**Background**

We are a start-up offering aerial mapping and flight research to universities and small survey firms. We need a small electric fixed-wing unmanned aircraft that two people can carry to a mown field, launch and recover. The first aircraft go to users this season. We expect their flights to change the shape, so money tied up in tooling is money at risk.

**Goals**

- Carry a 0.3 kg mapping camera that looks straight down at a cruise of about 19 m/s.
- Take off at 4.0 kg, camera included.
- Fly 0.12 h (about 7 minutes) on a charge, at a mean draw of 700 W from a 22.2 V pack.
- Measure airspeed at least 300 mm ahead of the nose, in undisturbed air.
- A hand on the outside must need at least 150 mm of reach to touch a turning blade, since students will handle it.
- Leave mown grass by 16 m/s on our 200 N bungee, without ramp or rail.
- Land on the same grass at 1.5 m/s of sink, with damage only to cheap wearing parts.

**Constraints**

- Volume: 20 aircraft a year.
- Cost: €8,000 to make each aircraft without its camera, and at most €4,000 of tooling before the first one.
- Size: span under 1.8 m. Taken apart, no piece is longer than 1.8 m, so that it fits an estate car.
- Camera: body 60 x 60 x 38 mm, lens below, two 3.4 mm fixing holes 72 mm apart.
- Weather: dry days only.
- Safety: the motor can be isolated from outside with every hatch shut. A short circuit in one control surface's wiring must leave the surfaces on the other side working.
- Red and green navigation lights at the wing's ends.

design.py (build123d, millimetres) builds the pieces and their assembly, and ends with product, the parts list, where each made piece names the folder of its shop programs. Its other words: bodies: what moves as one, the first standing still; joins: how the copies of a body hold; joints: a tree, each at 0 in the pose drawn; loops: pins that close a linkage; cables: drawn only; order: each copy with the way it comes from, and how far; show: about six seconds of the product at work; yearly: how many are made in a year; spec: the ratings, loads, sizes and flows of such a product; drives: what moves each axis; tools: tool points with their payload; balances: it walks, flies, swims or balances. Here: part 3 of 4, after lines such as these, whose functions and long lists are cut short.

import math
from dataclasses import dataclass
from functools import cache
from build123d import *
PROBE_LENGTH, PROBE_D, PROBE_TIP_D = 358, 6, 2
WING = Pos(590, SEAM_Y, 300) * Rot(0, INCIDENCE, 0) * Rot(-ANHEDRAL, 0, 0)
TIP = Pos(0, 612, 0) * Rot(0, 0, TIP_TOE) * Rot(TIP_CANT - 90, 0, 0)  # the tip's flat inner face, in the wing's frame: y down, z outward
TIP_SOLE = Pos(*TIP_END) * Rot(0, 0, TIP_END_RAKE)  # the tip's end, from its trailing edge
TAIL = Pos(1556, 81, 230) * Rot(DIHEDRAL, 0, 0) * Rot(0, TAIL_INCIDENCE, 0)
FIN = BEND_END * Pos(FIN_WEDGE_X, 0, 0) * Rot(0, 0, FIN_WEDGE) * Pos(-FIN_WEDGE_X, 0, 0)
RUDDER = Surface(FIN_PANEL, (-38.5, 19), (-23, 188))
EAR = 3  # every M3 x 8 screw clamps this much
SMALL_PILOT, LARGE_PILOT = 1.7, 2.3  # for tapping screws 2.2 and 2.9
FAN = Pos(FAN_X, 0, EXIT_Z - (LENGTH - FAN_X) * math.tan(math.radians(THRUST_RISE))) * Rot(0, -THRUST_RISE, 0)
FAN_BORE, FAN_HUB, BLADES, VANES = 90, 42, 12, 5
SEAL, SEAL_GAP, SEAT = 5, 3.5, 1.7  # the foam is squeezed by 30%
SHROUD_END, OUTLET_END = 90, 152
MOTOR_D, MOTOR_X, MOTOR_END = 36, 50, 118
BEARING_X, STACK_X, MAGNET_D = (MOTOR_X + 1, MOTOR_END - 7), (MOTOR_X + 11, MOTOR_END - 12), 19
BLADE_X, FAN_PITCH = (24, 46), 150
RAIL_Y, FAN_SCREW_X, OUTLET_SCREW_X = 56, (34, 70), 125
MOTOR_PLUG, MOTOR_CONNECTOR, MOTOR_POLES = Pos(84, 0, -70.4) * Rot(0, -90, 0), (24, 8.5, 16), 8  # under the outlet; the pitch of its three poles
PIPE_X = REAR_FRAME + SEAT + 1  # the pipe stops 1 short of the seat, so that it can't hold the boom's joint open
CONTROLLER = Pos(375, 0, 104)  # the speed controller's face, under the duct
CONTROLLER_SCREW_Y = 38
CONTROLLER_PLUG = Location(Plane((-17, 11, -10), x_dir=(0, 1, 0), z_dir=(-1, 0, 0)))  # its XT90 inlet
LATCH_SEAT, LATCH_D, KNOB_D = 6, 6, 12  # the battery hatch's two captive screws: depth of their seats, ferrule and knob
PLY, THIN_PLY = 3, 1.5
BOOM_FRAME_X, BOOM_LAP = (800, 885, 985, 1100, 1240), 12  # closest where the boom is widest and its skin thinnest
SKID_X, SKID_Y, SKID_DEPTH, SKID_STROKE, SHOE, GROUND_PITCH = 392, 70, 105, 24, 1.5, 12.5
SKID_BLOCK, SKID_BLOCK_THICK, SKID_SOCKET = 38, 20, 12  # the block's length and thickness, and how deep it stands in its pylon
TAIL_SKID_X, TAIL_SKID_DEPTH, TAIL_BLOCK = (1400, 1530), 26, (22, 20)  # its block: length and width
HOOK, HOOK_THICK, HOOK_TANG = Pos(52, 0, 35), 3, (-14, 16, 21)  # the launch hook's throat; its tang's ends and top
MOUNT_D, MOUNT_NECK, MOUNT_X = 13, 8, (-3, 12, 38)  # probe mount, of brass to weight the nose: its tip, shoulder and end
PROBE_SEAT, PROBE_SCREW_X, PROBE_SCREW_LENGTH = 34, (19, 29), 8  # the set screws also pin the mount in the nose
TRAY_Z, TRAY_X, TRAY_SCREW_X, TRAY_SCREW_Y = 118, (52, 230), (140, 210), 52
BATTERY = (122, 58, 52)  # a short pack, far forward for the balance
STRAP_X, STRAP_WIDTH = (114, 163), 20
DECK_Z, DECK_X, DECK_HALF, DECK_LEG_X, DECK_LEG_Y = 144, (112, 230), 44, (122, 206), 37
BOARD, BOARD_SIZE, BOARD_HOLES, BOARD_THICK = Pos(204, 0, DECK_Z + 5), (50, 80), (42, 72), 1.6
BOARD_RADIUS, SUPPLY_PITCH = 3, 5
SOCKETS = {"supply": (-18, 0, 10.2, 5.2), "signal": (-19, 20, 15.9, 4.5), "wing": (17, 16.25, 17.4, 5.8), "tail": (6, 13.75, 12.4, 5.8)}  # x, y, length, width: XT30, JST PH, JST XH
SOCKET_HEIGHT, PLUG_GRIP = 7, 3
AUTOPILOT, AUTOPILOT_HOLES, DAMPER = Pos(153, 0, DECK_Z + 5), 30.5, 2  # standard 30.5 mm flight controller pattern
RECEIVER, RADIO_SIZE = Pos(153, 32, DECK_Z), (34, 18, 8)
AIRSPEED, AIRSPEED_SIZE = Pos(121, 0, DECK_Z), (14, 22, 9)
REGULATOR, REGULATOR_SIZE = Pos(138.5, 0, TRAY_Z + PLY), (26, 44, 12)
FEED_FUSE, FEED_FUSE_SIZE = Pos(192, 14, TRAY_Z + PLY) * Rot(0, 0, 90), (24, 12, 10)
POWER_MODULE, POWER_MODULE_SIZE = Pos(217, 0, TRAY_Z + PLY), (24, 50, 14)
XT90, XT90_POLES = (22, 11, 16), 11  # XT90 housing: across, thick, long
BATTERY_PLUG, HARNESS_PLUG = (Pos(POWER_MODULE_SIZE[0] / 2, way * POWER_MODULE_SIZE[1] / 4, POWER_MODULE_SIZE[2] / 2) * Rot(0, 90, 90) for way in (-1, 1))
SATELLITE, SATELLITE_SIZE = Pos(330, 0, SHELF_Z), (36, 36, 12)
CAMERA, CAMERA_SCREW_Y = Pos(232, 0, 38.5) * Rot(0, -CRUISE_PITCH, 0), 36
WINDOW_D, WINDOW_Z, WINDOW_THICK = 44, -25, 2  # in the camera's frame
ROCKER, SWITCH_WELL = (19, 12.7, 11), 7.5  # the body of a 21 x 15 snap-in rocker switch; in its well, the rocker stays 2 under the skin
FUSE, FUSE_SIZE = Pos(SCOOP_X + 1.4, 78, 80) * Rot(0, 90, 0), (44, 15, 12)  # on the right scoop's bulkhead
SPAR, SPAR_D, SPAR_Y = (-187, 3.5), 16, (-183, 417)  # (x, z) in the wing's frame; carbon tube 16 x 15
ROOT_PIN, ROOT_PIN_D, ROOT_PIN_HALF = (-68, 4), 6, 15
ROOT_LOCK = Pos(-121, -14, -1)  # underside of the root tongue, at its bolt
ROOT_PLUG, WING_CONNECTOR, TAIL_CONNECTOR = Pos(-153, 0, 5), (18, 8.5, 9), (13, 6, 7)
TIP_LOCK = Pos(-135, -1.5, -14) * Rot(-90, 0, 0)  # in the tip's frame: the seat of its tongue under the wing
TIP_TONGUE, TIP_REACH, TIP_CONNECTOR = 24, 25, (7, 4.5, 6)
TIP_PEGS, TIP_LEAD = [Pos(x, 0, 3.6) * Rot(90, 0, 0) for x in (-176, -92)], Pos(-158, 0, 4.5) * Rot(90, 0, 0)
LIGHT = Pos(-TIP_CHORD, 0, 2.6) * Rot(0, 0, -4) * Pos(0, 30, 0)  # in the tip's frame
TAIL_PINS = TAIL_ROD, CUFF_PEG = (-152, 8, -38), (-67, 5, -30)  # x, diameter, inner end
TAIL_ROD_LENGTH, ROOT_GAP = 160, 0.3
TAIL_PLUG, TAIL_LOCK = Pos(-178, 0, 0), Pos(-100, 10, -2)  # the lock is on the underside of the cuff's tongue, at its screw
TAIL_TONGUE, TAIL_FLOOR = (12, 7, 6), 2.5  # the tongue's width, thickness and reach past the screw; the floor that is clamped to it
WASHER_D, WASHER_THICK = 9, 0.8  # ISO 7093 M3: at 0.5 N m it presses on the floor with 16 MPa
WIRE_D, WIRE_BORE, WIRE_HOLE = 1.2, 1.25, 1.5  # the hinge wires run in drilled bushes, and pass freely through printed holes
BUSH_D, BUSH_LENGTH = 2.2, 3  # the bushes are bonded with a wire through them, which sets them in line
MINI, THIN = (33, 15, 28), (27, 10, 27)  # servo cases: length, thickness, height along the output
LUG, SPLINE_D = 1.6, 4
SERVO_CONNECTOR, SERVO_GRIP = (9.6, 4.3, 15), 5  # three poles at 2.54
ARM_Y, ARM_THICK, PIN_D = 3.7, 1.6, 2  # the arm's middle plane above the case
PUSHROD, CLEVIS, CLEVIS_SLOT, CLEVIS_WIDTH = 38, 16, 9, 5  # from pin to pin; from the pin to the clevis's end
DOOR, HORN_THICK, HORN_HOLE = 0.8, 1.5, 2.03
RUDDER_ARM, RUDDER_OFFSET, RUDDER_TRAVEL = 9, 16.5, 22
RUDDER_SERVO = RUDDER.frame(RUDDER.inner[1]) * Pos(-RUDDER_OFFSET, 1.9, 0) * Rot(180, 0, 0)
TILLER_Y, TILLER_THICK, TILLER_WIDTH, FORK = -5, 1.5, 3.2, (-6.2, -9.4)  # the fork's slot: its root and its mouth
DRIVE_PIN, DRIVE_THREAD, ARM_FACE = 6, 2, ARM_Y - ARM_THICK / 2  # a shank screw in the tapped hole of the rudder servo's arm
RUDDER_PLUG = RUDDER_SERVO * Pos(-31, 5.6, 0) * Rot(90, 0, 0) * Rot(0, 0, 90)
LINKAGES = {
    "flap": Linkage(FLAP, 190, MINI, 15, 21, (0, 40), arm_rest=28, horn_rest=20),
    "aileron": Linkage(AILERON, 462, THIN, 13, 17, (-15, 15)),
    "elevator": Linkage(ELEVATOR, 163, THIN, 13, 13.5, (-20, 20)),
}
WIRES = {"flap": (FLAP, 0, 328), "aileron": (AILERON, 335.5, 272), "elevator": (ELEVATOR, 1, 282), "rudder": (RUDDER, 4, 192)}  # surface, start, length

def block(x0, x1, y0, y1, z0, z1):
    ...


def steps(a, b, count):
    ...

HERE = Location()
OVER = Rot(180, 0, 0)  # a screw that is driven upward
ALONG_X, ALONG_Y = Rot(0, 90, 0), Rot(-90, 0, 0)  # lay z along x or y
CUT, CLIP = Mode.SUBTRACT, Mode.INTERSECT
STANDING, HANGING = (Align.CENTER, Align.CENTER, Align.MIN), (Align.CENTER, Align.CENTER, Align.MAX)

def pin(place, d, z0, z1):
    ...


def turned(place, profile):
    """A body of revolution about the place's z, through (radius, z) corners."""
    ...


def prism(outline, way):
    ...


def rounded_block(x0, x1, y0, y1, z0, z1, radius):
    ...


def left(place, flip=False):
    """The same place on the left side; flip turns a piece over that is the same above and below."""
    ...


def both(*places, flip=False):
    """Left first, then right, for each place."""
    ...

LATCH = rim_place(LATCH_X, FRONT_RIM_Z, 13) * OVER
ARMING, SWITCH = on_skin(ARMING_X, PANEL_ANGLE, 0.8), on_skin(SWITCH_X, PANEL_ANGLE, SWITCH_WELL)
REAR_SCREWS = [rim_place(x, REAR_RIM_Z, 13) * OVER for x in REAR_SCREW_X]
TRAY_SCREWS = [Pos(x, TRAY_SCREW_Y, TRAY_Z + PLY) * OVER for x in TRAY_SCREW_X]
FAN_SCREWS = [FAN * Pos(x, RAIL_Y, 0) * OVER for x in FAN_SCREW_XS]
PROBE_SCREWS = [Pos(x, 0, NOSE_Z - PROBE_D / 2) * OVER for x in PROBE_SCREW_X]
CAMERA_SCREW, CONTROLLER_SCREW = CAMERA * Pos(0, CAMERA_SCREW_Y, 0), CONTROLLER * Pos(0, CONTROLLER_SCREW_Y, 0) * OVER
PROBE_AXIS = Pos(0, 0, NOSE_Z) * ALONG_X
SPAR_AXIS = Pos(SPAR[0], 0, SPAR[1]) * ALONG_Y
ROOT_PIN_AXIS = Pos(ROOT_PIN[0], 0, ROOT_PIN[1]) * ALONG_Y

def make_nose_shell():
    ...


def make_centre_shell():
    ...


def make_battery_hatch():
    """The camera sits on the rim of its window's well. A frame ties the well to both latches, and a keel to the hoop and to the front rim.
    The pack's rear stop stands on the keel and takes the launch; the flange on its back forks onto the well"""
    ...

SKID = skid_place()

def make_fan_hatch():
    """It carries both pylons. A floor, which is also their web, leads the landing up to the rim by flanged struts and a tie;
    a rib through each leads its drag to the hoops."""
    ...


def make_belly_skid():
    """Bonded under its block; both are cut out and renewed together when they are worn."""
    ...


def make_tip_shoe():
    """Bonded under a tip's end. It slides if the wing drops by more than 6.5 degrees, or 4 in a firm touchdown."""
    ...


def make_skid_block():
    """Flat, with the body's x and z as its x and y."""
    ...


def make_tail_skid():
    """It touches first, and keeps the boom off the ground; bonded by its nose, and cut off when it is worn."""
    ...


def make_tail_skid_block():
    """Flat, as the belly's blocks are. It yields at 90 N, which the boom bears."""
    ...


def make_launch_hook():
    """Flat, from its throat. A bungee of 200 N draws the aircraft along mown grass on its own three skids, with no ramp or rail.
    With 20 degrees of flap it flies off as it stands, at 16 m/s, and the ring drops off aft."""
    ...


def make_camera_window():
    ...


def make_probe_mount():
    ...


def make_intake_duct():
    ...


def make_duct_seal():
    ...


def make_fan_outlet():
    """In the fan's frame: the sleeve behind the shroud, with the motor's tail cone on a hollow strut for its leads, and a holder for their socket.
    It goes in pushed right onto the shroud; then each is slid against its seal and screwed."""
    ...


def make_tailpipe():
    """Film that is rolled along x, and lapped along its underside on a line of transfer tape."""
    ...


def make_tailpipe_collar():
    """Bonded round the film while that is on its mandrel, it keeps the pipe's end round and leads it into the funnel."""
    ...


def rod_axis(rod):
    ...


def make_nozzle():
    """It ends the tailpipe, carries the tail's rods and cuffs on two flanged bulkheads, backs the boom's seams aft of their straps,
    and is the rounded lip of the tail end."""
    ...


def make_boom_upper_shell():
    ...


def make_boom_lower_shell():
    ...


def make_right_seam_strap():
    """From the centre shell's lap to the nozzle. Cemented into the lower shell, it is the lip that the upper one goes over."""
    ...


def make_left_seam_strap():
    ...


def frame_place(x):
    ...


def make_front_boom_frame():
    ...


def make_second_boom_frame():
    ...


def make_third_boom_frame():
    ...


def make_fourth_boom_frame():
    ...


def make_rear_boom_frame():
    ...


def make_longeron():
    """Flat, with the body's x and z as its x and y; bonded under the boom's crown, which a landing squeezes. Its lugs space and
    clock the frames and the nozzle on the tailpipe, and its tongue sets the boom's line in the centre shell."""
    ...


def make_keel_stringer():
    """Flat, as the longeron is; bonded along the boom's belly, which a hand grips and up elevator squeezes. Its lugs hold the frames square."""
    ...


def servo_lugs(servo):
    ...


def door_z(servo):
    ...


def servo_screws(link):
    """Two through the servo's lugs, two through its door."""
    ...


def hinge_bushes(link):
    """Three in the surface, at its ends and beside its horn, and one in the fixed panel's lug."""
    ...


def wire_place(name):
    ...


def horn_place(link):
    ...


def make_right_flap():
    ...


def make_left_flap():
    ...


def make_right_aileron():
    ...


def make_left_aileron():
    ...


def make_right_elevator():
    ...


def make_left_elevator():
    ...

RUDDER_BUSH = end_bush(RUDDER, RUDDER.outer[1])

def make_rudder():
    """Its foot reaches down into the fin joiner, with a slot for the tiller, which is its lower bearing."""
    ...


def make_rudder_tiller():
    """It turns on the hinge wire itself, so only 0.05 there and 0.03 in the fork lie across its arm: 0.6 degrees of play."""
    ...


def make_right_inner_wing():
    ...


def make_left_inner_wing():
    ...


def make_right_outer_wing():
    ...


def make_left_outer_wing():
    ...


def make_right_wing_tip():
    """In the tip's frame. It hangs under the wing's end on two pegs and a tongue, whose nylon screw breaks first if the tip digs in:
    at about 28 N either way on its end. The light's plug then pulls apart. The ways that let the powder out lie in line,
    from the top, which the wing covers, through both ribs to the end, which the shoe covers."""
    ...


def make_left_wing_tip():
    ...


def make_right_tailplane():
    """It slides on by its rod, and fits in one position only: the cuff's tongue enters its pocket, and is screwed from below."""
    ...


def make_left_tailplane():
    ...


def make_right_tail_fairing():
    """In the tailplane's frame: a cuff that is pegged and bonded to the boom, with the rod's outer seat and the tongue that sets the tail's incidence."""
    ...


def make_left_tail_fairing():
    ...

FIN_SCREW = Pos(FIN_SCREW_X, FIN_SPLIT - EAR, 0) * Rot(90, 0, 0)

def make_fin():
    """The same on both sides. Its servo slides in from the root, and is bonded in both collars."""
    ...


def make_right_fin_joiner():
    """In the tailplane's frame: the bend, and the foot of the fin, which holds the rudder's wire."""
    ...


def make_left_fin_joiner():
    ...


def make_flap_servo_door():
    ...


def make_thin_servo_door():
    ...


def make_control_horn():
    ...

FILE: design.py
def make_hinge_bush():
    with BuildPart() as bush:
        Cylinder(BUSH_D / 2, BUSH_LENGTH, align=STANDING)
        Hole(WIRE_BORE / 2)
    return bush.part


def hinge_wire(name):
    with BuildPart() as wire:
        Cylinder(WIRE_D / 2, WIRES[name][2], align=STANDING)
        chamfer(wire.edges().filter_by(GeomType.CIRCLE), 0.3)
    return wire.part


def make_flap_hinge_wire():
    return hinge_wire("flap")


def make_aileron_hinge_wire():
    return hinge_wire("aileron")


def make_elevator_hinge_wire():
    return hinge_wire("elevator")


def make_rudder_hinge_wire():
    return hinge_wire("rudder")


# ---- Trays and the servo board
DECK_SCREWS = [Pos(x, DECK_LEG_Y, TRAY_Z) * OVER for x in DECK_LEG_X]
BOARD_SCREWS = [BOARD * Pos(side * BOARD_HOLES[0] / 2, BOARD_HOLES[1] / 2, BOARD_THICK) for side in (-1, 1)]
AUTOPILOT_SCREWS = [AUTOPILOT * Pos(side * AUTOPILOT_HOLES / 2, AUTOPILOT_HOLES / 2, BOARD_THICK + DAMPER / 2) for side in (-1, 1)]

def make_battery_tray():
    """The pack hangs under it in two straps. It bends both ways, so its plywood is five-ply birch."""
    front, rear = TRAY_X
    wide, narrow = TRAY_SCREW_Y + 7, BATTERY[1] / 2 + 7
    side = [(front, narrow - 5), (front + 8, narrow), (TRAY_SCREW_X[0] - 32, narrow + 2), (TRAY_SCREW_X[0] - 9, wide), (TRAY_SCREW_X[0] + 9, wide), (TRAY_SCREW_X[0] + 24, narrow + 4), (TRAY_SCREW_X[1] - 24, narrow + 4), (TRAY_SCREW_X[1] - 9, wide), (TRAY_SCREW_X[1] + 8, wide), (rear, narrow)]
    with BuildPart() as tray:
        with BuildSketch() as outline:
            Polygon(*[(x, -y) for x, y in side], *side[::-1], align=None)
            fillet(outline.vertices(), 4)
            with Locations(*[(x, way * (BATTERY[1] / 2 + 0.8)) for x in STRAP_X for way in (1, -1)]):
                SlotOverall(STRAP_WIDTH + 1, 3, mode=CUT)
            with Locations(*[(place.position.X, place.position.Y) for place in both(*TRAY_SCREWS, *DECK_SCREWS)]):
                Circle(1.7, mode=CUT)
            with Locations(((front + STRAP_X[0]) / 2 - 2, 0)):
                RectangleRounded(40, 44, 8, mode=CUT)
            with Locations((STRAP_X[1] + 5, 0)):
                RectangleRounded(28, 36, 8, mode=CUT)
        extrude(amount=PLY)
    return tray.part


def make_avionics_deck():
    with BuildPart() as deck:
        with BuildSketch(Plane.XY.offset(DECK_Z)):
            with Locations((sum(DECK_X) / 2, 0)):
                RectangleRounded(DECK_X[1] - DECK_X[0], 2 * DECK_HALF, 8)
            with Locations((BOARD.position.X, 0)):
                RectangleRounded(36, 60, 5, mode=CUT)
            with Locations((AUTOPILOT.position.X, 0)):
                Circle(11, mode=CUT)
        extrude(amount=-1.6)
        add([pin(place, 7.5, TRAY_Z - DECK_Z + 0.5, -PLY) for place in both(*DECK_SCREWS)])
        add([pin(place, 7, -12, -BOARD_THICK) for place in both(*BOARD_SCREWS)] + [pin(place, 7, -14, -BOARD_THICK - 1.5 * DAMPER) for place in both(*AUTOPILOT_SCREWS)])
        add([pin(place, LARGE_PILOT, -14.5, 0) for place in both(*DECK_SCREWS, *BOARD_SCREWS, *AUTOPILOT_SCREWS)], mode=CUT)
    return deck.part


def make_servo_board():
    with BuildPart() as board:
        with BuildSketch():
            RectangleRounded(*BOARD_SIZE, BOARD_RADIUS)
            with GridLocations(*BOARD_HOLES, 2, 2):
                Circle(1.6, mode=CUT)
            with Locations(SOCKETS["supply"][:2]), GridLocations(0, SUPPLY_PITCH, 1, 2):
                Circle(0.9, mode=CUT)
        extrude(amount=BOARD_THICK)
    return board.part


# ---- Bought: screws and pins
def cap_screw(d, length, head, key):
    with BuildPart() as screw:
        Cylinder(d / 2, length, align=HANGING)
        Cylinder(head / 2, d, align=STANDING)
        with BuildSketch(Plane.XY.offset(d)):
            RegularPolygon(key / 2, 6, major_radius=False)
        extrude(amount=-0.5 * d, mode=CUT)
    return screw.part


def tapping_screw(d, length, head, height):
    with BuildPart() as screw:
        add(turned(HERE, [(0, -length), (0.1 * d, -length), (d / 2, 0.8 * d - length), (d / 2, 0), (head / 2, 0), (head / 2, 0.58 * height), (head / 3, height), (0, height)]))
        with Locations(Pos(0, 0, height), Pos(0, 0, height) * Rot(0, 0, 90)):
            Box(0.5 * head, 0.12 * head, height, mode=CUT)
    return screw.part


def insert(d, length):
    with BuildPart() as bush:
        Cylinder((d + 1) / 2, length, align=HANGING)
        Hole(d / 2)
    return bush.part


def rod(d, z0, z1, bore=0, edge=0.2):
    with BuildPart() as bar:
        add(pin(HERE, d, z0, z1))
        chamfer(bar.edges().filter_by(GeomType.CIRCLE), edge)
        if bore:
            Hole(bore / 2)
    return bar.part


def make_tail_washer():
    with BuildPart() as washer:
        Cylinder(WASHER_D / 2, WASHER_THICK, align=STANDING)
        Hole(1.6)
    return washer.part


def make_latch_ferrule():
    """Pressed into the hatch from outside; the screw floats in it and can't leave it."""
    with BuildPart() as ferrule:
        add(turned(HERE, [(2.1, 1), (LATCH_D / 2, 1), (LATCH_D / 2, LATCH_SEAT), (4.5, LATCH_SEAT), (4.5, LATCH_SEAT + 1), (2.1, LATCH_SEAT + 1)]))
    return ferrule.part


def make_latch_screw():
    seat = LATCH_SEAT + 1
    with BuildPart() as screw:
        add(turned(HERE, [(0, -5), (1.5, -5), (1.5, seat), (4.5, seat), (4.5, seat + 4), (KNOB_D / 2, seat + 5), (KNOB_D / 2, seat + 12), (KNOB_D / 2 - 1, seat + 13), (0, seat + 13)]))
    return screw.part


def make_master_switch():
    with BuildPart() as switch:
        Box(*ROCKER, align=HANGING)
        Box(21, 15, 2, align=STANDING)
        add(prism([(-8.3, -5, 2), (8.3, -5, 2), (8.3, -5, 5.1), (0, -5, 3.1), (-8.3, -5, 3.1)], (0, 10, 0)))
        with Locations((0, 0, -ROCKER[2])), GridLocations(7, 0, 2, 1):
            Box(0.8, 4.8, 6.1, align=HANGING)
    return switch.part


def make_set_screw():
    with BuildPart() as screw:
        add(turned(HERE, [(0, -PROBE_SCREW_LENGTH), (1.15, -PROBE_SCREW_LENGTH), (1.5, 0.35 - PROBE_SCREW_LENGTH), (1.5, 0), (0, 0)]))
        with BuildSketch():
            RegularPolygon(0.75, 6, major_radius=False)
        extrude(amount=-1.5, mode=CUT)
    return screw.part


def make_drive_pin():
    """Threaded at z = 0, plain where the fork runs on it, and slotted at that end."""
    with BuildPart() as screw:
        add(rod(PIN_D, 0, DRIVE_PIN))
        add(block(-PIN_D, PIN_D, -0.15, 0.15, DRIVE_PIN - 0.8, DRIVE_PIN), mode=CUT)
    return screw.part


def make_lock_nut():
    with BuildPart() as nut:
        with BuildSketch():
            RegularPolygon(2, 6, major_radius=False)
            Circle(1, mode=CUT)
        extrude(amount=1.6)
    return nut.part


def make_clevis():
    """Its pin is at the origin, and the rod leaves along x."""
    with BuildPart() as clevis:
        with BuildSketch(Plane.XZ):
            with Locations((CLEVIS_SLOT / 2, 0)):
                SlotCenterToCenter(CLEVIS_SLOT, 4)
            Circle(PIN_D / 2, mode=CUT)
        extrude(amount=CLEVIS_WIDTH / 2, both=True)
        add(pin(ALONG_X, 3.8, CLEVIS_SLOT, CLEVIS))
        add([block(-3, CLEVIS_SLOT - 0.5, -0.9, 0.9, -3, 3), pin(ALONG_X, 2, CLEVIS_SLOT - 1, CLEVIS)], mode=CUT)
    return clevis.part


# ---- Bought: servos. The origin is on the output, which leaves the case along y
def servo_case(servo):
    length, thick, height = servo
    side, foot = servo_lugs(servo)
    with BuildPart() as case:
        with BuildSketch(Plane.XZ):
            Circle(thick / 2)
            with Locations((thick / 2 - length, 0)):
                Rectangle(length - thick / 2, thick, align=(Align.MIN, Align.CENTER))
        extrude(amount=height)
        with BuildSketch():
            with Locations((side[0] + 2, side[1]), Pos(foot[0], foot[1] + 2) * Rot(0, 0, 90)):
                SlotCenterToCenter(4, 6)
            with Locations(side, foot):
                Circle(1.25, mode=CUT)
        extrude(amount=LUG / 2, both=True)
        add(pin(ALONG_Y, SPLINE_D + 0.06, -6, 1), mode=CUT)
    return case.part


def servo_arm(length, hole=PIN_D + 0.05, thick=ARM_THICK, tip=2.25):
    """The splined output with its arm, which points along x."""
    with BuildPart() as arm:
        with BuildSketch(Plane.XZ.offset(-ARM_FACE)):
            Circle(3.2)
            Polygon((0, -3), (length, 0.05 - tip), (length, tip - 0.05), (0, 3), align=None)
            with Locations((length, 0)):
                Circle(tip)
                Circle(hole / 2, mode=CUT)
        extrude(amount=thick, dir=(0, 1, 0))
        add([pin(ALONG_Y, SPLINE_D, -5.95, 1), pin(ALONG_Y, 6, 0.05, ARM_Y)])
    return arm.part


# ---- Bought: the ducted fan, in its frame
def about_x(*profiles):
    """Rings round the duct's axis, each through its (x, radius) corners."""
    with BuildPart() as rings:
        with BuildSketch():
            for profile in profiles:
                Polygon(*profile, align=None)
        revolve(axis=Axis.X)
    return rings.part


def make_fan_shroud():
    bore, hub = FAN_BORE / 2, FAN_HUB / 2
    with BuildPart() as shroud:
        add(about_x([(SEAL_GAP, bore), (SHROUD_END, bore), (SHROUD_END, bore + 1.5), (SEAL_GAP + 2, bore + 1.5), (SEAL_GAP + 2, bore + 6), (SEAL_GAP, bore + 6)]))
        add(about_x([(MOTOR_X - 2, 6), (MOTOR_X, 6), (MOTOR_X, MOTOR_D / 2), (MOTOR_X + 32, MOTOR_D / 2), (MOTOR_X + 32, MOTOR_D / 2 + 1), (MOTOR_X + 4, hub), (MOTOR_X - 2, hub)]))
        add([Rot(360 * k / VANES, 0, 0) * block(MOTOR_X + 4, MOTOR_X + 30, -0.8, 0.8, MOTOR_D / 2 + 0.5, bore + 0.7) for k in range(VANES)])
        for side in (1, -1):
            with Locations((sum(FAN_SCREW_X) / 2, side * (RAIL_Y - 2.25), -EAR / 2)):
                Box(FAN_SCREW_X[1] - FAN_SCREW_X[0] + 14, 16.5, EAR)
            with Locations(*[(x, side * RAIL_Y, 0) for x in FAN_SCREW_X]):
                Hole(1.7, EAR)
    return shroud.part


def make_fan_motor_case():
    r = MOTOR_D / 2
    front, rear = (x + side * 5 for x, side in zip(BEARING_X, (1, 0)))
    return about_x([(MOTOR_X, 6), (BEARING_X[0], 6), (BEARING_X[0], 8), (front, 8), (front, r - 1), (rear, r - 1), (rear, 8), (rear + 5, 8), (rear + 5, 6), (MOTOR_END - 1, 6), (MOTOR_END - 1, 0), (MOTOR_END, 0), (MOTOR_END, r), (MOTOR_X, r)])


def make_fan_stator():
    """The wound stack, with the end turns."""
    (x0, x1), r = STACK_X, MOTOR_D / 2 - 1
    return about_x([(x0 - 4, 10), (x0, 10), (x0, MAGNET_D / 2 + 0.4), (x1, MAGNET_D / 2 + 0.4), (x1, 10), (x1 + 4, 10), (x1 + 4, r - 1.5), (x1, r - 1.5), (x1, r), (x0, r), (x0, r - 1.5), (x0 - 4, r - 1.5)])


def make_fan_rotor():
    (x0, x1), front, rear = STACK_X, BEARING_X[0] + 5, BEARING_X[1]
    return about_x([(BLADE_X[0] + 4, 0), (rear + 5, 0), (rear + 5, 2.5), (rear, 2.5), (rear, 3.2), (x1, 3.2), (x1, MAGNET_D / 2), (x0, MAGNET_D / 2), (x0, 3.2), (front, 3.2), (front, 2.5), (BLADE_X[0] + 4, 2.5)])


def make_fan_bearing():
    """625, shielded."""
    return about_x([(0, 2.5), (5, 2.5), (5, 3.7), (4.7, 3.7), (4.7, 6.6), (5, 6.6), (5, 8), (0, 8), (0, 6.6), (0.3, 6.6), (0.3, 3.7), (0, 3.7)])


def make_fan_impeller():
    def section(radius):
        angle = math.degrees(math.atan(2 * math.pi * radius / FAN_PITCH))
        place = Pos(sum(BLADE_X) / 2, radius, 0) * Rot(0, angle, 0)
        return place * Wire([Edge.make_three_point_arc((-10, 0, 0), (0, 0, -1.6), (10, 0, 0)), Edge.make_three_point_arc((10, 0, 0), (0, 0, -0.2), (-10, 0, 0))])

    (x0, x1), hub = BLADE_X, FAN_HUB / 2
    blade = Solid.make_loft([section(radius) for radius in steps(hub - 3, FAN_BORE / 2, 4)]).intersect(pin(ALONG_X, FAN_BORE - 1, 0, SHROUD_END)).solid()
    with BuildPart() as impeller:
        add([Rot(360 * k / BLADES, 0, 0) * blade for k in range(BLADES)])
        with BuildSketch():
            with BuildLine():
                ThreePointArc((x0 - hub, 0), (x0 - 2 * hub / 3, 0.62 * hub), (x0, hub))
                Polyline((x0, hub), (x1, hub), (x1, 0), (x0 - hub, 0))
            make_face()
        revolve(axis=Axis.X)
        add([pin(ALONG_X, 5, x0 + 4, x1), about_x([(x0 + 2, 6), (x1 + 1, 6), (x1 + 1, hub - 2), (x0 + 2, hub - 2)])], mode=CUT)
    return impeller.part


def make_speed_controller():
    with BuildPart() as controller:
        add(rounded_block(-17, 17, -32, 32, -17, -EAR, 3))
        add(CONTROLLER_PLUG * xt90_mouth(), mode=CUT)
    return controller.part


def make_controller_heat_sink():
    """It shuts the duct's window, and only its fins stand in the air."""
    with BuildPart() as sink:
        with BuildSketch():
            SlotCenterToCenter(2 * CONTROLLER_SCREW_Y, 10, rotation=90)
            RectangleRounded(36, 64, 3)
            with GridLocations(0, 2 * CONTROLLER_SCREW_Y, 1, 2):
                Circle(1.7, mode=CUT)
        extrude(amount=-EAR)
        with GridLocations(0, 5, 1, 9):
            Box(30, 1.2, 16, align=STANDING)
    return sink.part


# ---- Bought: supply, avionics and payload
def module(length, width, height, radius=2):
    with BuildPart() as case:
        with BuildSketch():
            RectangleRounded(length, width, radius)
        extrude(amount=height)
        fillet(case.edges().group_by(Axis.Z)[-1], 0.8)
    return case.part


def make_battery():
    with BuildPart() as pack:
        Box(*BATTERY, align=(Align.MIN, Align.CENTER, Align.MAX))
        fillet(pack.edges().filter_by(Axis.X), 3)
    return pack.part


def make_battery_strap():
    _, width, height = BATTERY
    with BuildPart() as strap:
        with BuildSketch(Plane.YZ):
            with Locations((0, (PLY - height) / 2)):
                RectangleRounded(width + 2, height + PLY + 2, 1.2)
                Rectangle(width, height + PLY, mode=CUT)
        extrude(amount=STRAP_WIDTH / 2, both=True)
    return strap.part


def keyed(length, width):
    """A connector's outline, with two corners cut off as its key."""
    a, b, cut = length / 2, width / 2, 0.25 * width
    return Wire.make_polygon([(-a, -b), (a - cut, -b), (a, cut - b), (a, b - cut), (a - cut, b), (-a, b)])


def connector_socket(length, width, height):
    """Its mouth is at z = 0 and its body below."""
    with BuildPart() as housing:
        Box(length, width, height, align=HANGING)
        add(prism(keyed(length - 1.6, width - 1.6), (0, 0, -0.6 * height)), mode=CUT)
    return housing.part


def connector_plug(length, width, height, grip=None):
    with BuildPart() as housing:
        Box(length, width, grip or height, align=STANDING)
        add(prism(keyed(length - 1.56, width - 1.56), (0, 0, 0.2 - 0.6 * height)))
    return housing.part


def board_socket(name):
    return connector_socket(*SOCKETS[name][2:], SOCKET_HEIGHT)


def board_plug(name):
    return connector_plug(*SOCKETS[name][2:], SOCKET_HEIGHT, PLUG_GRIP)


def xt90_mouth():
    return prism(keyed(XT90[0] - 1.6, XT90[1] - 1.6), (0, 0, -0.6 * XT90[2]))


def make_power_module():
    with BuildPart() as unit:
        add(module(*POWER_MODULE_SIZE))
        add([place * xt90_mouth() for place in (BATTERY_PLUG, HARNESS_PLUG)], mode=CUT)
    return unit.part


def make_arming_plug():
    with BuildPart() as plug:
        add(connector_plug(*XT90, grip=9))
        with BuildSketch(Plane.XZ):
            with Locations((0, 9)):
                RectangleRounded(XT90[0] - 2, 18, 6)
                RectangleRounded(XT90[0] - 9, 11, 3, mode=CUT)
                Rectangle(XT90[0], 10, align=(Align.CENTER, Align.MAX), mode=CUT)
        extrude(amount=2, both=True)
    return plug.part


def make_flight_controller():
    with BuildPart() as board:
        with BuildSketch():
            RectangleRounded(38, 38, 4)
            with GridLocations(AUTOPILOT_HOLES, AUTOPILOT_HOLES, 2, 2):
                Circle(2, mode=CUT)
        extrude(amount=BOARD_THICK)
        with Locations((0, 0, BOARD_THICK)):
            Box(14, 14, 1.5, align=STANDING)  # processor, with gyros and barometer beside it
            with PolarLocations(16, 4):
                Box(5, 20, 4.3, align=STANDING)  # rows of keyed sockets
    return board.part


def make_damper():
    top = BOARD_THICK + DAMPER / 2
    with BuildPart() as grommet:
        add(turned(HERE, [(1.5, -DAMPER), (3.2, -DAMPER), (3.2, 0), (2, 0), (2, BOARD_THICK), (3.2, BOARD_THICK), (3.2, top), (1.5, top)]))
    return grommet.part


def make_camera():
    with BuildPart() as camera:
        add(module(60, 60, 38, 5))
        with BuildSketch():
            SlotCenterToCenter(2 * CAMERA_SCREW_Y, 9, rotation=90)
            with GridLocations(0, 2 * CAMERA_SCREW_Y, 1, 2):
                Circle(1.7, mode=CUT)
        extrude(amount=EAR)
        add(turned(HERE, [(0, -19), (15, -19), (15, -21), (18, -21), (18, -4), (21, -4), (21, 0), (0, 0)]))
    return camera.part


def make_air_data_probe():
    """Along z from the nose: a tapered pitot-static tube with a plain shank."""
    with BuildPart() as probe:
        add(turned(HERE, [(0.5, -PROBE_LENGTH), (PROBE_TIP_D / 2, -PROBE_LENGTH), (PROBE_D / 2, MOUNT_X[0] - 2), (PROBE_D / 2, PROBE_SEAT - 0.2), (PROBE_D / 2 - 0.2, PROBE_SEAT), (2, PROBE_SEAT), (2, 0)]))
    return probe.part


def make_tip_light():
    with BuildPart() as light:
        add(block(0.2, 5, -8, 8, -2.6, 1.6))
        fillet(light.edges().filter_by(Axis.Y).group_by(Axis.X)[0].sort_by(Axis.Z)[-1], 3.6)
    return light.part


# ---- Where the copies stand; in each pair the left one comes first
SIDES = ("Left", "Right")


def both_flat(place, thick):
    """A flat piece is turned over for the left side."""
    return [side * Pos(0, 0, -thick / 2) for side in both(place * Pos(0, 0, thick / 2), flip=True)]


def upright(y):
    """For a flat piece that is drawn in the body's x and z, and lies to the left of y."""
    return Location(Plane.XZ.offset(-y))


def heads(places, grip=EAR):
    return [place * Pos(0, 0, grip) for place in places]


FIN_FRAME = TAIL * FIN
RUDDER_HINGE = RUDDER.frame(RUDDER.inner[1])
HOMES = {"flap": WING, "aileron": WING, "elevator": TAIL, "rudder": FIN_FRAME}
CASES = {name: both(HOMES[name] * link.case, flip=True) for name, link in LINKAGES.items()} | {"rudder": both(FIN_FRAME * RUDDER_SERVO, flip=True)}
ARMS = {name: both(HOMES[name] * link.hinge * Pos(link.output) * Rot(0, 90 - link.arm_rest, 0) * Pos(0, -ARM_Y, 0), flip=True) for name, link in LINKAGES.items()}
DOORS = {name: both_flat(HOMES[name] * link.case * Pos(0, 0, door_z(link.servo) - DOOR), DOOR) for name, link in LINKAGES.items()}
HORNS = [side for name, link in LINKAGES.items() for side in both_flat(HOMES[name] * horn_place(link), HORN_THICK)]
RODS = both(*(HOMES[name] * link.rod for name, link in LINKAGES.items()))
CLEVISES = [place * end for place in RODS for end in (HERE, Pos(PUSHROD, 0, 0) * Rot(0, 0, 180))]
SERVO_SCREWS = [side(HOMES[name] * place) for name, link in LINKAGES.items() for side in (left, Location) for place in servo_screws(link)]
BUSHES = [side(HOMES[name] * place) for name, link in LINKAGES.items() for side in (left, Location) for place in hinge_bushes(link)] + both(FIN_FRAME * RUDDER_BUSH)
HATCH_SEATS, TRAY_SEATS, FAN_SEATS = both(*REAR_SCREWS), both(*TRAY_SCREWS), both(*FAN_SCREWS)
CAMERA_SEATS, CONTROLLER_SEATS, LATCH_SEATS = both(CAMERA_SCREW), both(CONTROLLER_SCREW), both(LATCH)
TIP_SEATS, WING_SEATS, TAIL_SEATS = both(WING * TIP * TIP_LOCK), both(WING * ROOT_LOCK * OVER), both(TAIL * TAIL_LOCK * OVER)
WING_PLUGS, TAIL_PLUGS, TIP_PLUGS = both(WING * ROOT_PLUG * ALONG_Y), both(TAIL * TAIL_PLUG * ALONG_Y * OVER), both(WING * TIP * TIP_LEAD * OVER)
SERVO_PLUGS = both(*(HOMES[name] * link.plug for name, link in LINKAGES.items()), FIN_FRAME * RUDDER_PLUG)
BOARD_PLUGS = {name: BOARD * Pos(x, y, BOARD_THICK + SOCKET_HEIGHT) * Rot(0, 0, 90) for name, (x, y, _, _) in SOCKETS.items()}

if __name__ == "__main__":
    screw_m3, insert_m3, link_pin = cap_screw(3, 8, 5.5, 2.5), insert(3, 5), rod(PIN_D, 0, CLEVIS_WIDTH)
    small_screw, large_screw, long_screw = tapping_screw(2.2, 6.5, 4.2, 1.8), tapping_screw(2.9, 9.5, 5.5, 2.4), tapping_screw(2.9, 13, 5.5, 2.4)
    mini_servo, thin_servo = servo_case(MINI), servo_case(THIN)
    fin, rudder, horn, clevis, light = make_fin(), make_rudder(), make_control_horn(), make_clevis(), make_tip_light()
    assembly = Compound(children=[
        HERE * make_centre_shell(),  # Centre shell-1
        HERE * make_nose_shell(),  # Nose shell-1
        HERE * make_battery_hatch(),  # Battery hatch-1
        HERE * make_fan_hatch(),  # Fan hatch-1
        *[place * make_belly_skid() for place in both(SKID)],  # Belly skid
        *[upright(y + SKID_BLOCK_THICK / 2) * make_skid_block() for y in (-SKID_Y, SKID_Y)],  # Skid block
        HERE * make_tail_skid(),  # Tail skid-1
        upright(TAIL_BLOCK[1] / 2) * make_tail_skid_block(),  # Tail skid block-1
        HOOK * upright(HOOK_THICK / 2) * make_launch_hook(),  # Launch hook-1
        HERE * make_boom_upper_shell(),  # Boom upper shell-1
        HERE * make_boom_lower_shell(),  # Boom lower shell-1
        frame_place(BOOM_FRAME_X[0]) * make_front_boom_frame(),  # Front boom frame-1
        frame_place(BOOM_FRAME_X[1]) * make_second_boom_frame(),  # Second boom frame-1
        frame_place(BOOM_FRAME_X[2]) * make_third_boom_frame(),  # Third boom frame-1
        frame_place(BOOM_FRAME_X[3]) * make_fourth_boom_frame(),  # Fourth boom frame-1
        frame_place(BOOM_FRAME_X[4]) * make_rear_boom_frame(),  # Rear boom frame-1
        upright(PLY / 2) * make_longeron(),  # Longeron-1
        upright(THIN_PLY / 2) * make_keel_stringer(),  # Keel stringer-1
        HERE * make_left_seam_strap(),  # Left seam strap-1
        HERE * make_right_seam_strap(),  # Right seam strap-1
        *[place * insert_m3 for place in HATCH_SEATS],  # Hatch insert
        *[place * screw_m3 for place in heads(HATCH_SEATS)],  # Hatch screw
        *[place * insert_m3 for place in LATCH_SEATS],  # Latch insert
        *[place * make_latch_ferrule() for place in LATCH_SEATS],  # Latch ferrule
        *[place * make_latch_screw() for place in LATCH_SEATS],  # Latch screw
        PROBE_AXIS * make_probe_mount(),  # Probe mount-1
        PROBE_AXIS * make_air_data_probe(),  # Air data probe-1
        *[place * make_set_screw() for place in heads(PROBE_SCREWS, PROBE_SCREW_LENGTH)],  # Probe set screw
        HERE * make_intake_duct(),  # Intake duct-1
        FAN * make_fan_shroud(),  # Fan shroud-1
        FAN * make_fan_motor_case(),  # Fan motor case-1
        FAN * make_fan_stator(),  # Fan motor stator-1
        FAN * make_fan_rotor(),  # Fan motor rotor-1
        *[FAN * Pos(x, 0, 0) * make_fan_bearing() for x in BEARING_X],  # Fan motor bearing
        FAN * make_fan_impeller(),  # Fan impeller-1
        FAN * make_fan_outlet(),  # Fan outlet-1
        FAN * MOTOR_PLUG * connector_socket(*MOTOR_CONNECTOR),  # Motor socket-1
        FAN * MOTOR_PLUG * connector_plug(*MOTOR_CONNECTOR),  # Motor plug-1
        *[FAN * Pos(x, 0, 0) * ALONG_X * make_duct_seal() for x in (SEAL_GAP - SEAL, OUTLET_END)],  # Duct seal
        *[place * insert_m3 for place in FAN_SEATS],  # Fan insert
        *[place * screw_m3 for place in heads(FAN_SEATS)],  # Fan screw
        FAN * Pos(PIPE_X, 0, 0) * make_tailpipe(),  # Tailpipe-1
        FAN * Pos(PIPE_X, 0, 0) * make_tailpipe_collar(),  # Tailpipe collar-1
        HERE * make_nozzle(),  # Nozzle-1
        CONTROLLER * make_speed_controller(),  # Speed controller-1
        CONTROLLER * make_controller_heat_sink(),  # Controller heat sink-1
        CONTROLLER * CONTROLLER_PLUG * connector_plug(*XT90),  # Controller plug-1
        *[place * insert_m3 for place in CONTROLLER_SEATS],  # Controller insert
        *[place * screw_m3 for place in heads(CONTROLLER_SEATS)],  # Controller screw
        Pos(0, 0, TRAY_Z) * make_battery_tray(),  # Battery tray-1
        *[place * insert_m3 for place in TRAY_SEATS],  # Tray insert
        *[place * screw_m3 for place in heads(TRAY_SEATS)],  # Tray screw
        Pos(TRAY_X[0], 0, TRAY_Z) * make_battery(),  # Battery-1
        *[Pos(x, 0, TRAY_Z) * make_battery_strap() for x in STRAP_X],  # Battery strap
        POWER_MODULE * make_power_module(),  # Power module-1
        POWER_MODULE * BATTERY_PLUG * connector_plug(*XT90),  # Battery plug-1
        POWER_MODULE * HARNESS_PLUG * connector_plug(*XT90),  # Harness plug-1
        REGULATOR * module(*REGULATOR_SIZE),  # Servo regulator-1
        FUSE * module(*FUSE_SIZE),  # Main fuse-1
        FEED_FUSE * module(*FEED_FUSE_SIZE),  # Feed fuse-1
        SWITCH * make_master_switch(),  # Master switch-1
        ARMING * connector_socket(*XT90),  # Arming socket-1
        ARMING * make_arming_plug(),  # Arming plug-1
        HERE * make_avionics_deck(),  # Avionics deck-1
        *[place * large_screw for place in both(*DECK_SCREWS)],  # Deck screw
        BOARD * make_servo_board(),  # Servo board-1
        *[place * large_screw for place in both(*BOARD_SCREWS)],  # Board screw
        BOARD_PLUGS["supply"] * board_socket("supply"),  # Supply socket-1
        BOARD_PLUGS["supply"] * board_plug("supply"),  # Supply plug-1
        *[place * board_socket("signal") for place in both(BOARD_PLUGS["signal"])],  # Signal socket
        *[place * board_plug("signal") for place in both(BOARD_PLUGS["signal"])],  # Signal plug
        *[place * board_socket("wing") for place in both(BOARD_PLUGS["wing"])],  # Wing lead socket
        *[place * board_plug("wing") for place in both(BOARD_PLUGS["wing"])],  # Wing lead plug
        *[place * board_socket("tail") for place in both(BOARD_PLUGS["tail"])],  # Tail lead socket
        *[place * board_plug("tail") for place in both(BOARD_PLUGS["tail"])],  # Tail lead plug
        AUTOPILOT * make_flight_controller(),  # Flight controller-1
        *[place * make_damper() for place in heads(both(*AUTOPILOT_SCREWS), -BOARD_THICK - DAMPER / 2)],  # Damper
        *[place * long_screw for place in both(*AUTOPILOT_SCREWS)],  # Flight controller screw
        RECEIVER * module(*RADIO_SIZE),  # Radio receiver-1
        left(RECEIVER) * module(*RADIO_SIZE),  # Telemetry radio-1
        AIRSPEED * module(*AIRSPEED_SIZE),  # Airspeed sensor-1
        SATELLITE * module(*SATELLITE_SIZE, 6),  # Satellite receiver-1
        CAMERA * make_camera(),  # Camera-1
        CAMERA * Pos(0, 0, WINDOW_Z) * make_camera_window(),  # Camera window-1
        *[place * insert_m3 for place in CAMERA_SEATS],  # Camera insert
        *[place * screw_m3 for place in heads(CAMERA_SEATS)],  # Camera screw
        left(WING) * make_left_inner_wing(),  # Left inner wing-1
        WING * make_right_inner_wing(),  # Right inner wing-1
        left(WING) * make_left_outer_wing(),  # Left outer wing-1
        WING * make_right_outer_wing(),  # Right outer wing-1
        left(WING) * make_left_flap(),  # Left flap-1
        WING * make_right_flap(),  # Right flap-1
        left(WING) * make_left_aileron(),  # Left aileron-1
        WING * make_right_aileron(),  # Right aileron-1
        left(WING * TIP) * make_left_wing_tip(),  # Left wing tip-1
        WING * TIP * make_right_wing_tip(),  # Right wing tip-1
        *[place * make_tip_shoe() for place in both(WING * TIP * TIP_SOLE * Pos(0, 0, 3) * Rot(90, 0, 0))],  # Tip shoe
        left(WING * TIP * LIGHT) * light,  # Left tip light-1
        WING * TIP * LIGHT * light,  # Right tip light-1
        *[place * rod(SPAR_D, *SPAR_Y, SPAR_D - 1) for place in both(WING * SPAR_AXIS)],  # Wing spar
        *[place * rod(ROOT_PIN_D, -ROOT_PIN_HALF, ROOT_PIN_HALF, edge=0.6) for place in both(WING * ROOT_PIN_AXIS)],  # Incidence pin
        *[place * insert(4, 6) for place in WING_SEATS],  # Wing insert
        *[place * cap_screw(4, 12, 7, 3) for place in heads(WING_SEATS, 6)],  # Wing bolt
        *[place * insert_m3 for place in TIP_SEATS],  # Tip insert
        *[place * screw_m3 for place in heads(TIP_SEATS)],  # Tip screw
        *[place * connector_socket(*TIP_CONNECTOR) for place in TIP_PLUGS],  # Tip socket

        *[place * connector_plug(*TIP_CONNECTOR, SERVO_GRIP) for place in TIP_PLUGS],  # Tip plug
        *[place * connector_socket(*WING_CONNECTOR) for place in WING_PLUGS],  # Wing root socket
        *[place * connector_plug(*WING_CONNECTOR) for place in WING_PLUGS],  # Wing root plug
        left(TAIL) * make_left_tail_fairing(),  # Left tail fairing-1
        TAIL * make_right_tail_fairing(),  # Right tail fairing-1
        left(TAIL) * make_left_tailplane(),  # Left tailplane-1
        TAIL * make_right_tailplane(),  # Right tailplane-1
        left(TAIL) * make_left_elevator(),  # Left elevator-1
        TAIL * make_right_elevator(),  # Right elevator-1
        left(TAIL) * make_left_fin_joiner(),  # Left fin joiner-1
        TAIL * make_right_fin_joiner(),  # Right fin joiner-1
        *[place * fin for place in both(FIN_FRAME, flip=True)],  # Fin
        *[place * rudder for place in both(FIN_FRAME, flip=True)],  # Rudder
        *[place * RUDDER_HINGE * ALONG_Y * Pos(0, 0, TILLER_Y) * make_rudder_tiller() for place in both(FIN_FRAME, flip=True)],  # Rudder tiller
        *[place * long_screw for place in both(FIN_FRAME * FIN_SCREW)],  # Fin screw
        *[place * rod(TAIL_ROD[1], TAIL_ROD[2], TAIL_ROD[2] + TAIL_ROD_LENGTH, TAIL_ROD[1] - 1, 0.3) for place in both(TAIL * rod_axis(TAIL_ROD))],  # Tail rod
        *[place * insert_m3 for place in TAIL_SEATS],  # Tail insert
        *[place * make_tail_washer() for place in heads(TAIL_SEATS, TAIL_FLOOR)],  # Tail washer
        *[place * screw_m3 for place in heads(TAIL_SEATS, TAIL_FLOOR + WASHER_THICK)],  # Tail clamp screw
        *[place * connector_socket(*TAIL_CONNECTOR) for place in TAIL_PLUGS],  # Tail root socket
        *[place * connector_plug(*TAIL_CONNECTOR, SERVO_GRIP) for place in TAIL_PLUGS],  # Tail root plug
        *[place * make_flap_hinge_wire() for place in both(WING * wire_place("flap"))],  # Flap hinge wire
        *[place * make_aileron_hinge_wire() for place in both(WING * wire_place("aileron"))],  # Aileron hinge wire
        *[place * make_elevator_hinge_wire() for place in both(TAIL * wire_place("elevator"))],  # Elevator hinge wire
        *[place * make_rudder_hinge_wire() for place in both(FIN_FRAME * wire_place("rudder"))],  # Rudder hinge wire
        *[place * make_hinge_bush() for place in BUSHES],  # Hinge bush
        *[place * mini_servo for place in CASES["flap"]],  # Flap servo
        *[place * thin_servo for place in CASES["aileron"]],  # Aileron servo
        *[place * thin_servo for place in CASES["elevator"]],  # Elevator servo
        *[place * thin_servo for place in CASES["rudder"]],  # Rudder servo
        *[place * servo_arm(LINKAGES["flap"].arm) for place in ARMS["flap"]],  # Flap servo arm
        *[place * servo_arm(LINKAGES["aileron"].arm) for place in ARMS["aileron"]],  # Aileron servo arm
        *[place * servo_arm(LINKAGES["elevator"].arm) for place in ARMS["elevator"]],  # Elevator servo arm
        *[place * servo_arm(RUDDER_ARM, PIN_D, DRIVE_THREAD, 1.8) for place in CASES["rudder"]],  # Rudder servo arm
        *[place * Pos(RUDDER_ARM, ARM_FACE, 0) * ALONG_Y * make_drive_pin() for place in CASES["rudder"]],  # Rudder drive pin
        *[place * connector_socket(*SERVO_CONNECTOR) for place in SERVO_PLUGS],  # Servo socket
        *[place * connector_plug(*SERVO_CONNECTOR, SERVO_GRIP) for place in SERVO_PLUGS],  # Servo plug
        *[place * make_flap_servo_door() for place in DOORS["flap"]],  # Flap servo door
        *[place * make_thin_servo_door() for place in DOORS["aileron"] + DOORS["elevator"]],  # Thin servo door
        *[place * small_screw for place in SERVO_SCREWS],  # Servo screw
        *[place * horn for place in HORNS],  # Control horn
        *[place * Pos(PUSHROD - CLEVIS_SLOT, 0, 0) * ALONG_X * rod(2, 2 * CLEVIS_SLOT - PUSHROD, 0) for place in RODS],  # Pushrod
        *[place * Pos(CLEVIS, 0, 0) * ALONG_X * make_lock_nut() for place in CLEVISES],  # Pushrod lock nut
        *[place * clevis for place in CLEVISES],  # Clevis
        *[place * Pos(0, -CLEVIS_WIDTH / 2, 0) * ALONG_Y * link_pin for place in CLEVISES],  # Clevis pin
    ])
    assembly.locate(Pos(0, 0, SKID_DEPTH))


# ---- The product
GREY, DARK = "#8f8f8f paint", "#333333 paint"
NYLON = "#e4e2dc plastic"
FORWARD, AFT, UP, DOWN = (-1, 0, 0), (1, 0, 0), (0, 0, 1), (0, 0, -1)


def at(place, x=0, y=0, z=0):
    return (place * Pos(x, y, z)).position


def toward(place, x=0, y=0, z=0):
    return at(place, x, y, z) - place.position


def listed(vector, side="Right"):
    """A point or direction of the right side, for that side."""
    x, y, z = Vector(vector)
    return [round(x, 5), round(y if side == "Right" else -y, 5), round(z, 5)]


def placed(point, side="Right"):
    """A point of the body, as it stands on its skids."""
    return listed(Vector(point) + (0, 0, SKID_DEPTH), side)


def copies(name, count=2, first=1):
    return [f"{name}-{k}" for k in range(first, first + count)]


def made(names, material, finish, **more):
    return {name: {"folder": name.lower().replace(" ", "_"), "material": material, "finish": finish, **more} for name in names}


def handed(*names):
    return [f"{side} {name}" for name in names for side in SIDES]


def bought(names, sold_as, material=None, finish=None, grams=None, **more):
    entry = {"bought": sold_as, "material": material, "finish": finish, "grams": grams, **more}
    return {name: {key: value for key, value in entry.items() if value is not None} for name in names.split(", ")}


FRAME_NAMES = [f"{place} boom frame" for place in ("Front", "Second", "Third", "Fourth", "Rear")]
FAN_UNIT = "ducted fan 90 mm, 12 blades, with sensorless brushless inrunner motor 22.2 V 1800 W"
CONTROLLER_UNIT = "brushless speed controller 22.2 V 120 A with heat sink, XT90 inlet and low-voltage cut-off"
MINI_SERVO = "digital mini servo 6 V 0.47 N m, coreless motor, metal gears, potentiometer"
THIN_SERVO = "digital thin wing servo 6 V 0.35 N m, metal gears, potentiometer"
CLEVIS_UNIT = "steel spring clevis M2 with its pin"
LATCH_UNIT = "captive panel screw M3, floating, with knurled knob and press-in ferrule"
TAIL_SCREW_UNIT = "socket cap screw M3 x 8 with locking patch and captive washer 9 x 0.8, ISO 10644"
AUTOPILOT_UNIT = "flight controller 5 V 2 W with gyros, accelerometers, barometer and four dampers"
pieces = {
    **made(["Centre shell", "Nose shell", "Battery hatch", "Fan hatch", "Nozzle"], "PA12", GREY),
    **made(handed("inner wing", "outer wing", "flap", "aileron", "tail fairing", "tailplane", "elevator"), "PA12", GREY),
    **made([*handed("wing tip", "fin joiner"), "Fin", "Rudder"], "PA12", DARK),
    **made(["Intake duct"], "PA12", DARK),
    **made(["Fan outlet", "Tailpipe collar", "Avionics deck"], "PA12", NYLON),
    **made(["Boom upper shell", "Boom lower shell", "Flap servo door", "Thin servo door"], "ABS", GREY),
    **made([*handed("seam strap"), "Belly skid", "Tail skid"], "ABS", "grey plastic"),
    **made(["Tip shoe"], "ABS", "#333333 plastic"),
    **made(["Rudder tiller"], "phosphor bronze", "bronze"),
    **made(["Hinge bush"], "brass C360", "brass"),
    **made([*FRAME_NAMES, "Longeron", "Keel stringer", "Battery tray"], "plywood", "plywood"),
    **made(["Probe mount"], "brass C360", GREY),
    **made(["Control horn", "Launch hook"], "aluminium 6061-T6", "aluminium"),
    **made([f"{name.title()} hinge wire" for name in WIRES], "stainless steel 304", "stainless steel"),
    **made(["Duct seal", "Skid block", "Tail skid block"], "foam", "black foam"),
    **made(["Tailpipe"], "PET", "clear"),
    **made(["Camera window"], "acrylic", "clear"),
    **made(["Servo board"], "FR4", "green plastic"),
    # The plain cap screws of steel in inserts, and the screws in the probe mount and in the rudder servos' arms take removable thread lock.
    **bought("Hatch screw, Fan screw, Controller screw, Tray screw, Camera screw", "ISO4762 M3x8"),
    **bought("Tip screw", "nylon cap screw M3 x 8", "PA6", "black plastic", 0.1, threads=[{"male": True, "d": 3, "pitch": 0.5, "from": [0, 0, 0], "to": [0, 0, -8]}]),
    **bought("Tail clamp screw", TAIL_SCREW_UNIT, "steel", "zinc steel", 0.9, threads=[{"male": True, "d": 3, "pitch": 0.5, "from": [0, 0, 0], "to": [0, 0, -8]}]),
    **bought("Tail washer", TAIL_SCREW_UNIT, "steel", "zinc steel", 0.35),
    **bought("Latch ferrule", LATCH_UNIT, "aluminium", "aluminium", 0.4),
    **bought("Latch screw", LATCH_UNIT, "stainless steel", "black plastic", 2.2, threads=[{"male": True, "d": 3, "pitch": 0.5, "from": [0, 0, 0], "to": [0, 0, -5]}]),
    **bought("Hatch insert, Latch insert, Fan insert, Controller insert, Tray insert, Camera insert, Tip insert, Tail insert", "INSERT M3x5"),
    **bought("Wing insert", "INSERT M4x6"),
    **bought("Wing bolt", "ISO4762 M4x12"),
    **bought("Probe set screw", "ISO4026 M3x8"),
    **bought("Deck screw, Board screw", "TAPPING 2.9x9.5"),
    **bought("Flight controller screw, Fin screw", "TAPPING 2.9x13"),
    **bought("Servo screw", "TAPPING 2.2x6.5"),
    **bought("Rudder drive pin", "slotted headless screw with shank, ISO 2342, M2 x 6, 45H", "steel", "steel", 0.15, threads=[{"male": True, "d": 2, "pitch": 0.4, "from": [0, 0, 0], "to": [0, 0, DRIVE_THREAD]}]),
    **bought("Pushrod", "ROD M2x20"),
    **bought("Pushrod lock nut", "ISO4032 M2"),
    **bought("Clevis pin", CLEVIS_UNIT, "steel", "steel", 0.1),
    **bought("Clevis", CLEVIS_UNIT, "steel", "zinc steel", 1.1, threads=[{"male": False, "d": 2, "pitch": 0.4, "from": [CLEVIS_SLOT, 0, 0], "to": [CLEVIS, 0, 0]}]),
    **bought("Wing spar", "roll-wrapped carbon fibre tube 16 x 15 x 600", "carbon fibre", "black plastic", 23),
    **bought("Incidence pin", "carbon fibre rod 6 x 30", "carbon fibre", "black plastic", 1.3),
    **bought("Tail rod", "roll-wrapped carbon fibre tube 8 x 7 x 160", "carbon fibre", "black plastic", 2.9),
    **bought("Fan shroud", FAN_UNIT, "PA6-GF30", "black plastic", 70),
    **bought("Fan impeller", FAN_UNIT, "PA6-GF30", "black plastic", 36),
    **bought("Fan motor case", FAN_UNIT, "aluminium", "aluminium", 42),
    **bought("Fan motor stator", FAN_UNIT, "copper", "copper", 135),
    **bought("Fan motor rotor", FAN_UNIT, "steel", "steel", 75),
    **bought("Fan motor bearing", FAN_UNIT, "steel", "steel", 5),
    **bought("Speed controller", CONTROLLER_UNIT, "plastic", "black plastic", 92),
    **bought("Controller heat sink", CONTROLLER_UNIT, "aluminium", "aluminium", 34),
    **bought("Flap servo", MINI_SERVO, "PA6", "black plastic", 20.4),
    **bought("Flap servo arm", MINI_SERVO, "aluminium", "aluminium", 1.2),
    **bought("Aileron servo, Elevator servo, Rudder servo", THIN_SERVO, "PA6", "black plastic", 13.5),
    **bought("Aileron servo arm, Elevator servo arm", THIN_SERVO, "aluminium", "aluminium", 1),
    **bought("Rudder servo arm", THIN_SERVO, "aluminium", "aluminium", 1, threads=[{"male": False, "d": 2, "pitch": 0.4, "from": [RUDDER_ARM, ARM_FACE, 0], "to": [RUDDER_ARM, ARM_FACE + DRIVE_THREAD, 0]}]),
    **bought("Battery", "lithium polymer battery 6S 22.2 V 5 Ah 45C, protected, with balancer and thermistor", "plastic", "#24405e plastic", 760),
    **bought("Main fuse", "bolt-down fuse 32 V 100 A in its holder", "PA6", "black plastic", 14),
    **bought("Battery strap", "hook-and-loop strap with buckle 20 x 330", "fabric", "black fabric", 5.5, flexible=True),
    **bought("Power module", "power module 22.2 V 120 A with XT90 inlet and outlet, current sensor and 5 V 3 A regulator", "plastic", "black plastic", 34),
    **bought("Servo regulator", "switching regulator 22.2 V to 6 V 12 A, 20 A peak", "aluminium", "#8c1d18 plastic", 30),
    **bought("Feed fuse", "mini blade fuse 32 V 7.5 A in its holder", "PA6", "black plastic", 4),
    **bought("Master switch", "SWITCH rocker"),
    **bought("Battery plug", "XT90-S anti-spark plug 90 A", "PA6", "yellow plastic", 8),
    **bought("Harness plug, Controller plug", "XT90 plug 90 A", "PA6", "yellow plastic", 7),
    **bought("Motor socket", "keyed motor socket, 3 poles, 90 A, with click-in 5.5 mm contacts", "PA6", "black plastic", 7),
    **bought("Motor plug", "keyed motor plug, 3 poles, 90 A, with click-in 5.5 mm contacts", "PA6", "black plastic", 7),
    **bought("Arming socket", "XT90 socket 90 A", "PA6", "yellow plastic", 7),
    **bought("Arming plug", "XT90-S arming plug 90 A with shorting loop", "PA6", "yellow plastic", 11),
    **bought("Supply socket", "XT30 board socket 15 A", "PA6", "yellow plastic", 1),
    **bought("Supply plug", "XT30 plug 15 A", "PA6", "yellow plastic", 1),
    **bought("Signal socket", "JST PH board socket, 7 poles", "PA6", NYLON, 0.6),
    **bought("Signal plug", "JST PH plug, 7 poles", "PA6", NYLON, 0.4),
    **bought("Wing lead socket", "JST XH board socket, 6 poles, 3 A", "PA6", NYLON, 0.6),
    **bought("Wing lead plug", "JST XH plug, 6 poles, 3 A", "PA6", NYLON, 0.5),
    **bought("Tail lead socket", "JST XH board socket, 4 poles, 3 A", "PA6", NYLON, 0.4),
    **bought("Tail lead plug", "JST XH plug, 4 poles, 3 A", "PA6", NYLON, 0.4),
    **bought("Wing root socket", "keyed wing socket, 6 poles, 10 A", "PA6", "green plastic", 2),
    **bought("Wing root plug", "keyed wing plug, 6 poles, 10 A", "PA6", "green plastic", 2),
    **bought("Tail root socket", "keyed tail socket, 4 poles, 5 A", "PA6", "green plastic", 1),
    **bought("Tail root plug", "keyed tail plug, 4 poles, 5 A", "PA6", "green plastic", 1),
    **bought("Tip socket", "keyed pull-apart socket, 2 poles, 1 A", "PA6", "black plastic", 0.2),
    **bought("Tip plug", "keyed pull-apart plug, 2 poles, 1 A", "PA6", "black plastic", 0.2),
    **bought("Servo socket", "servo lead socket, 3 poles at 2.54, 3 A", "PA6", "black plastic", 0.6),
    **bought("Servo plug", "servo lead plug, 3 poles at 2.54, 3 A", "PA6", "black plastic", 0.4),
    **bought("Flight controller", AUTOPILOT_UNIT, "FR4", "#1c2a4a plastic", 12),
    **bought("Damper", AUTOPILOT_UNIT, "silicone", "blue rubber", 0.2),
    **bought("Radio receiver", "control receiver 2.4 GHz 5 V 0.3 W", "plastic", "black plastic", 6),
    **bought("Telemetry radio", "telemetry radio 868 MHz 5 V 0.5 W", "plastic", "black plastic", 11),
    **bought("Airspeed sensor", "differential pressure sensor 5 V 0.02 W", "plastic", "black plastic", 4),
    **bought("Satellite receiver", "GNSS receiver with compass 5 V 0.5 W", "plastic", "black plastic", 24),
    **bought("Air data probe", "tapered pitot-static probe 6 x 392", "carbon fibre", "#555555 plastic", 9),
    **bought("Camera", "mapping camera 5 V 4 W with 25 mm lens", "aluminium", "black plastic", 300),
    **bought("Left tip light", "navigation LED, red, 40 mA", "PC", "#c0281e plastic", 0.6),
    **bought("Right tip light", "navigation LED, green, 40 mA", "PC", "#1e7a3c plastic", 0.6),
}


def put(names, way=None, travel=30, side="Right"):
    step = {"put": [names] if isinstance(names, str) else names}
    return step | {"from": listed(way, side), "travel": travel} if way else step


def built(name, steps, way, travel=30, side="Right"):
    """A group that is built aside and then put in."""
    return [{"group": name, "steps": steps}, put("@" + name, way, travel, side)]


def in_line(name, places, numbers=None, travel=15):
    """Screws, inserts and pins go in one by one, each along its axis."""
    return [put(f"{name}-{k}", toward(places[k - 1], z=1), travel) for k in numbers or range(1, len(places) + 1)]


bodies = {"airframe": ["Centre shell-1"], "fan": ["Fan motor rotor-1", "Fan impeller-1"]}
joints = [{"name": "fan", "type": "hinge", "on": "airframe", "moves": "fan", "at": placed(at(FAN, MOTOR_X)), "axis": listed(toward(FAN, 1))}]
drives = [{"joint": "fan", "by": ["Fan motor stator-1", "Fan motor rotor-1"], "rated": 0.36, "peak": 0.43, "speed": 210000}]
loops, joins = [], []


def join(kind, first, *others):
    joins.extend([first, other, kind] for other in others)


def hinge(name, on, place, travel=None):
    joint = {"name": name, "type": "hinge", "on": on, "moves": name, "at": placed(place.position), "axis": listed(toward(place, y=1))}
    joints.append(joint | {"range": list(travel)} if travel else joint)


def servo_drive(name, servo, arm, stall, speed, ratio):
    """A servo is rated at half of its stall torque; the ratio is that of the linkage at rest."""
    drives.append({"joint": name, "by": [servo, arm], "rated": round(stall * ratio / 2, 2), "peak": round(stall * ratio, 2), "speed": round(speed / ratio)})
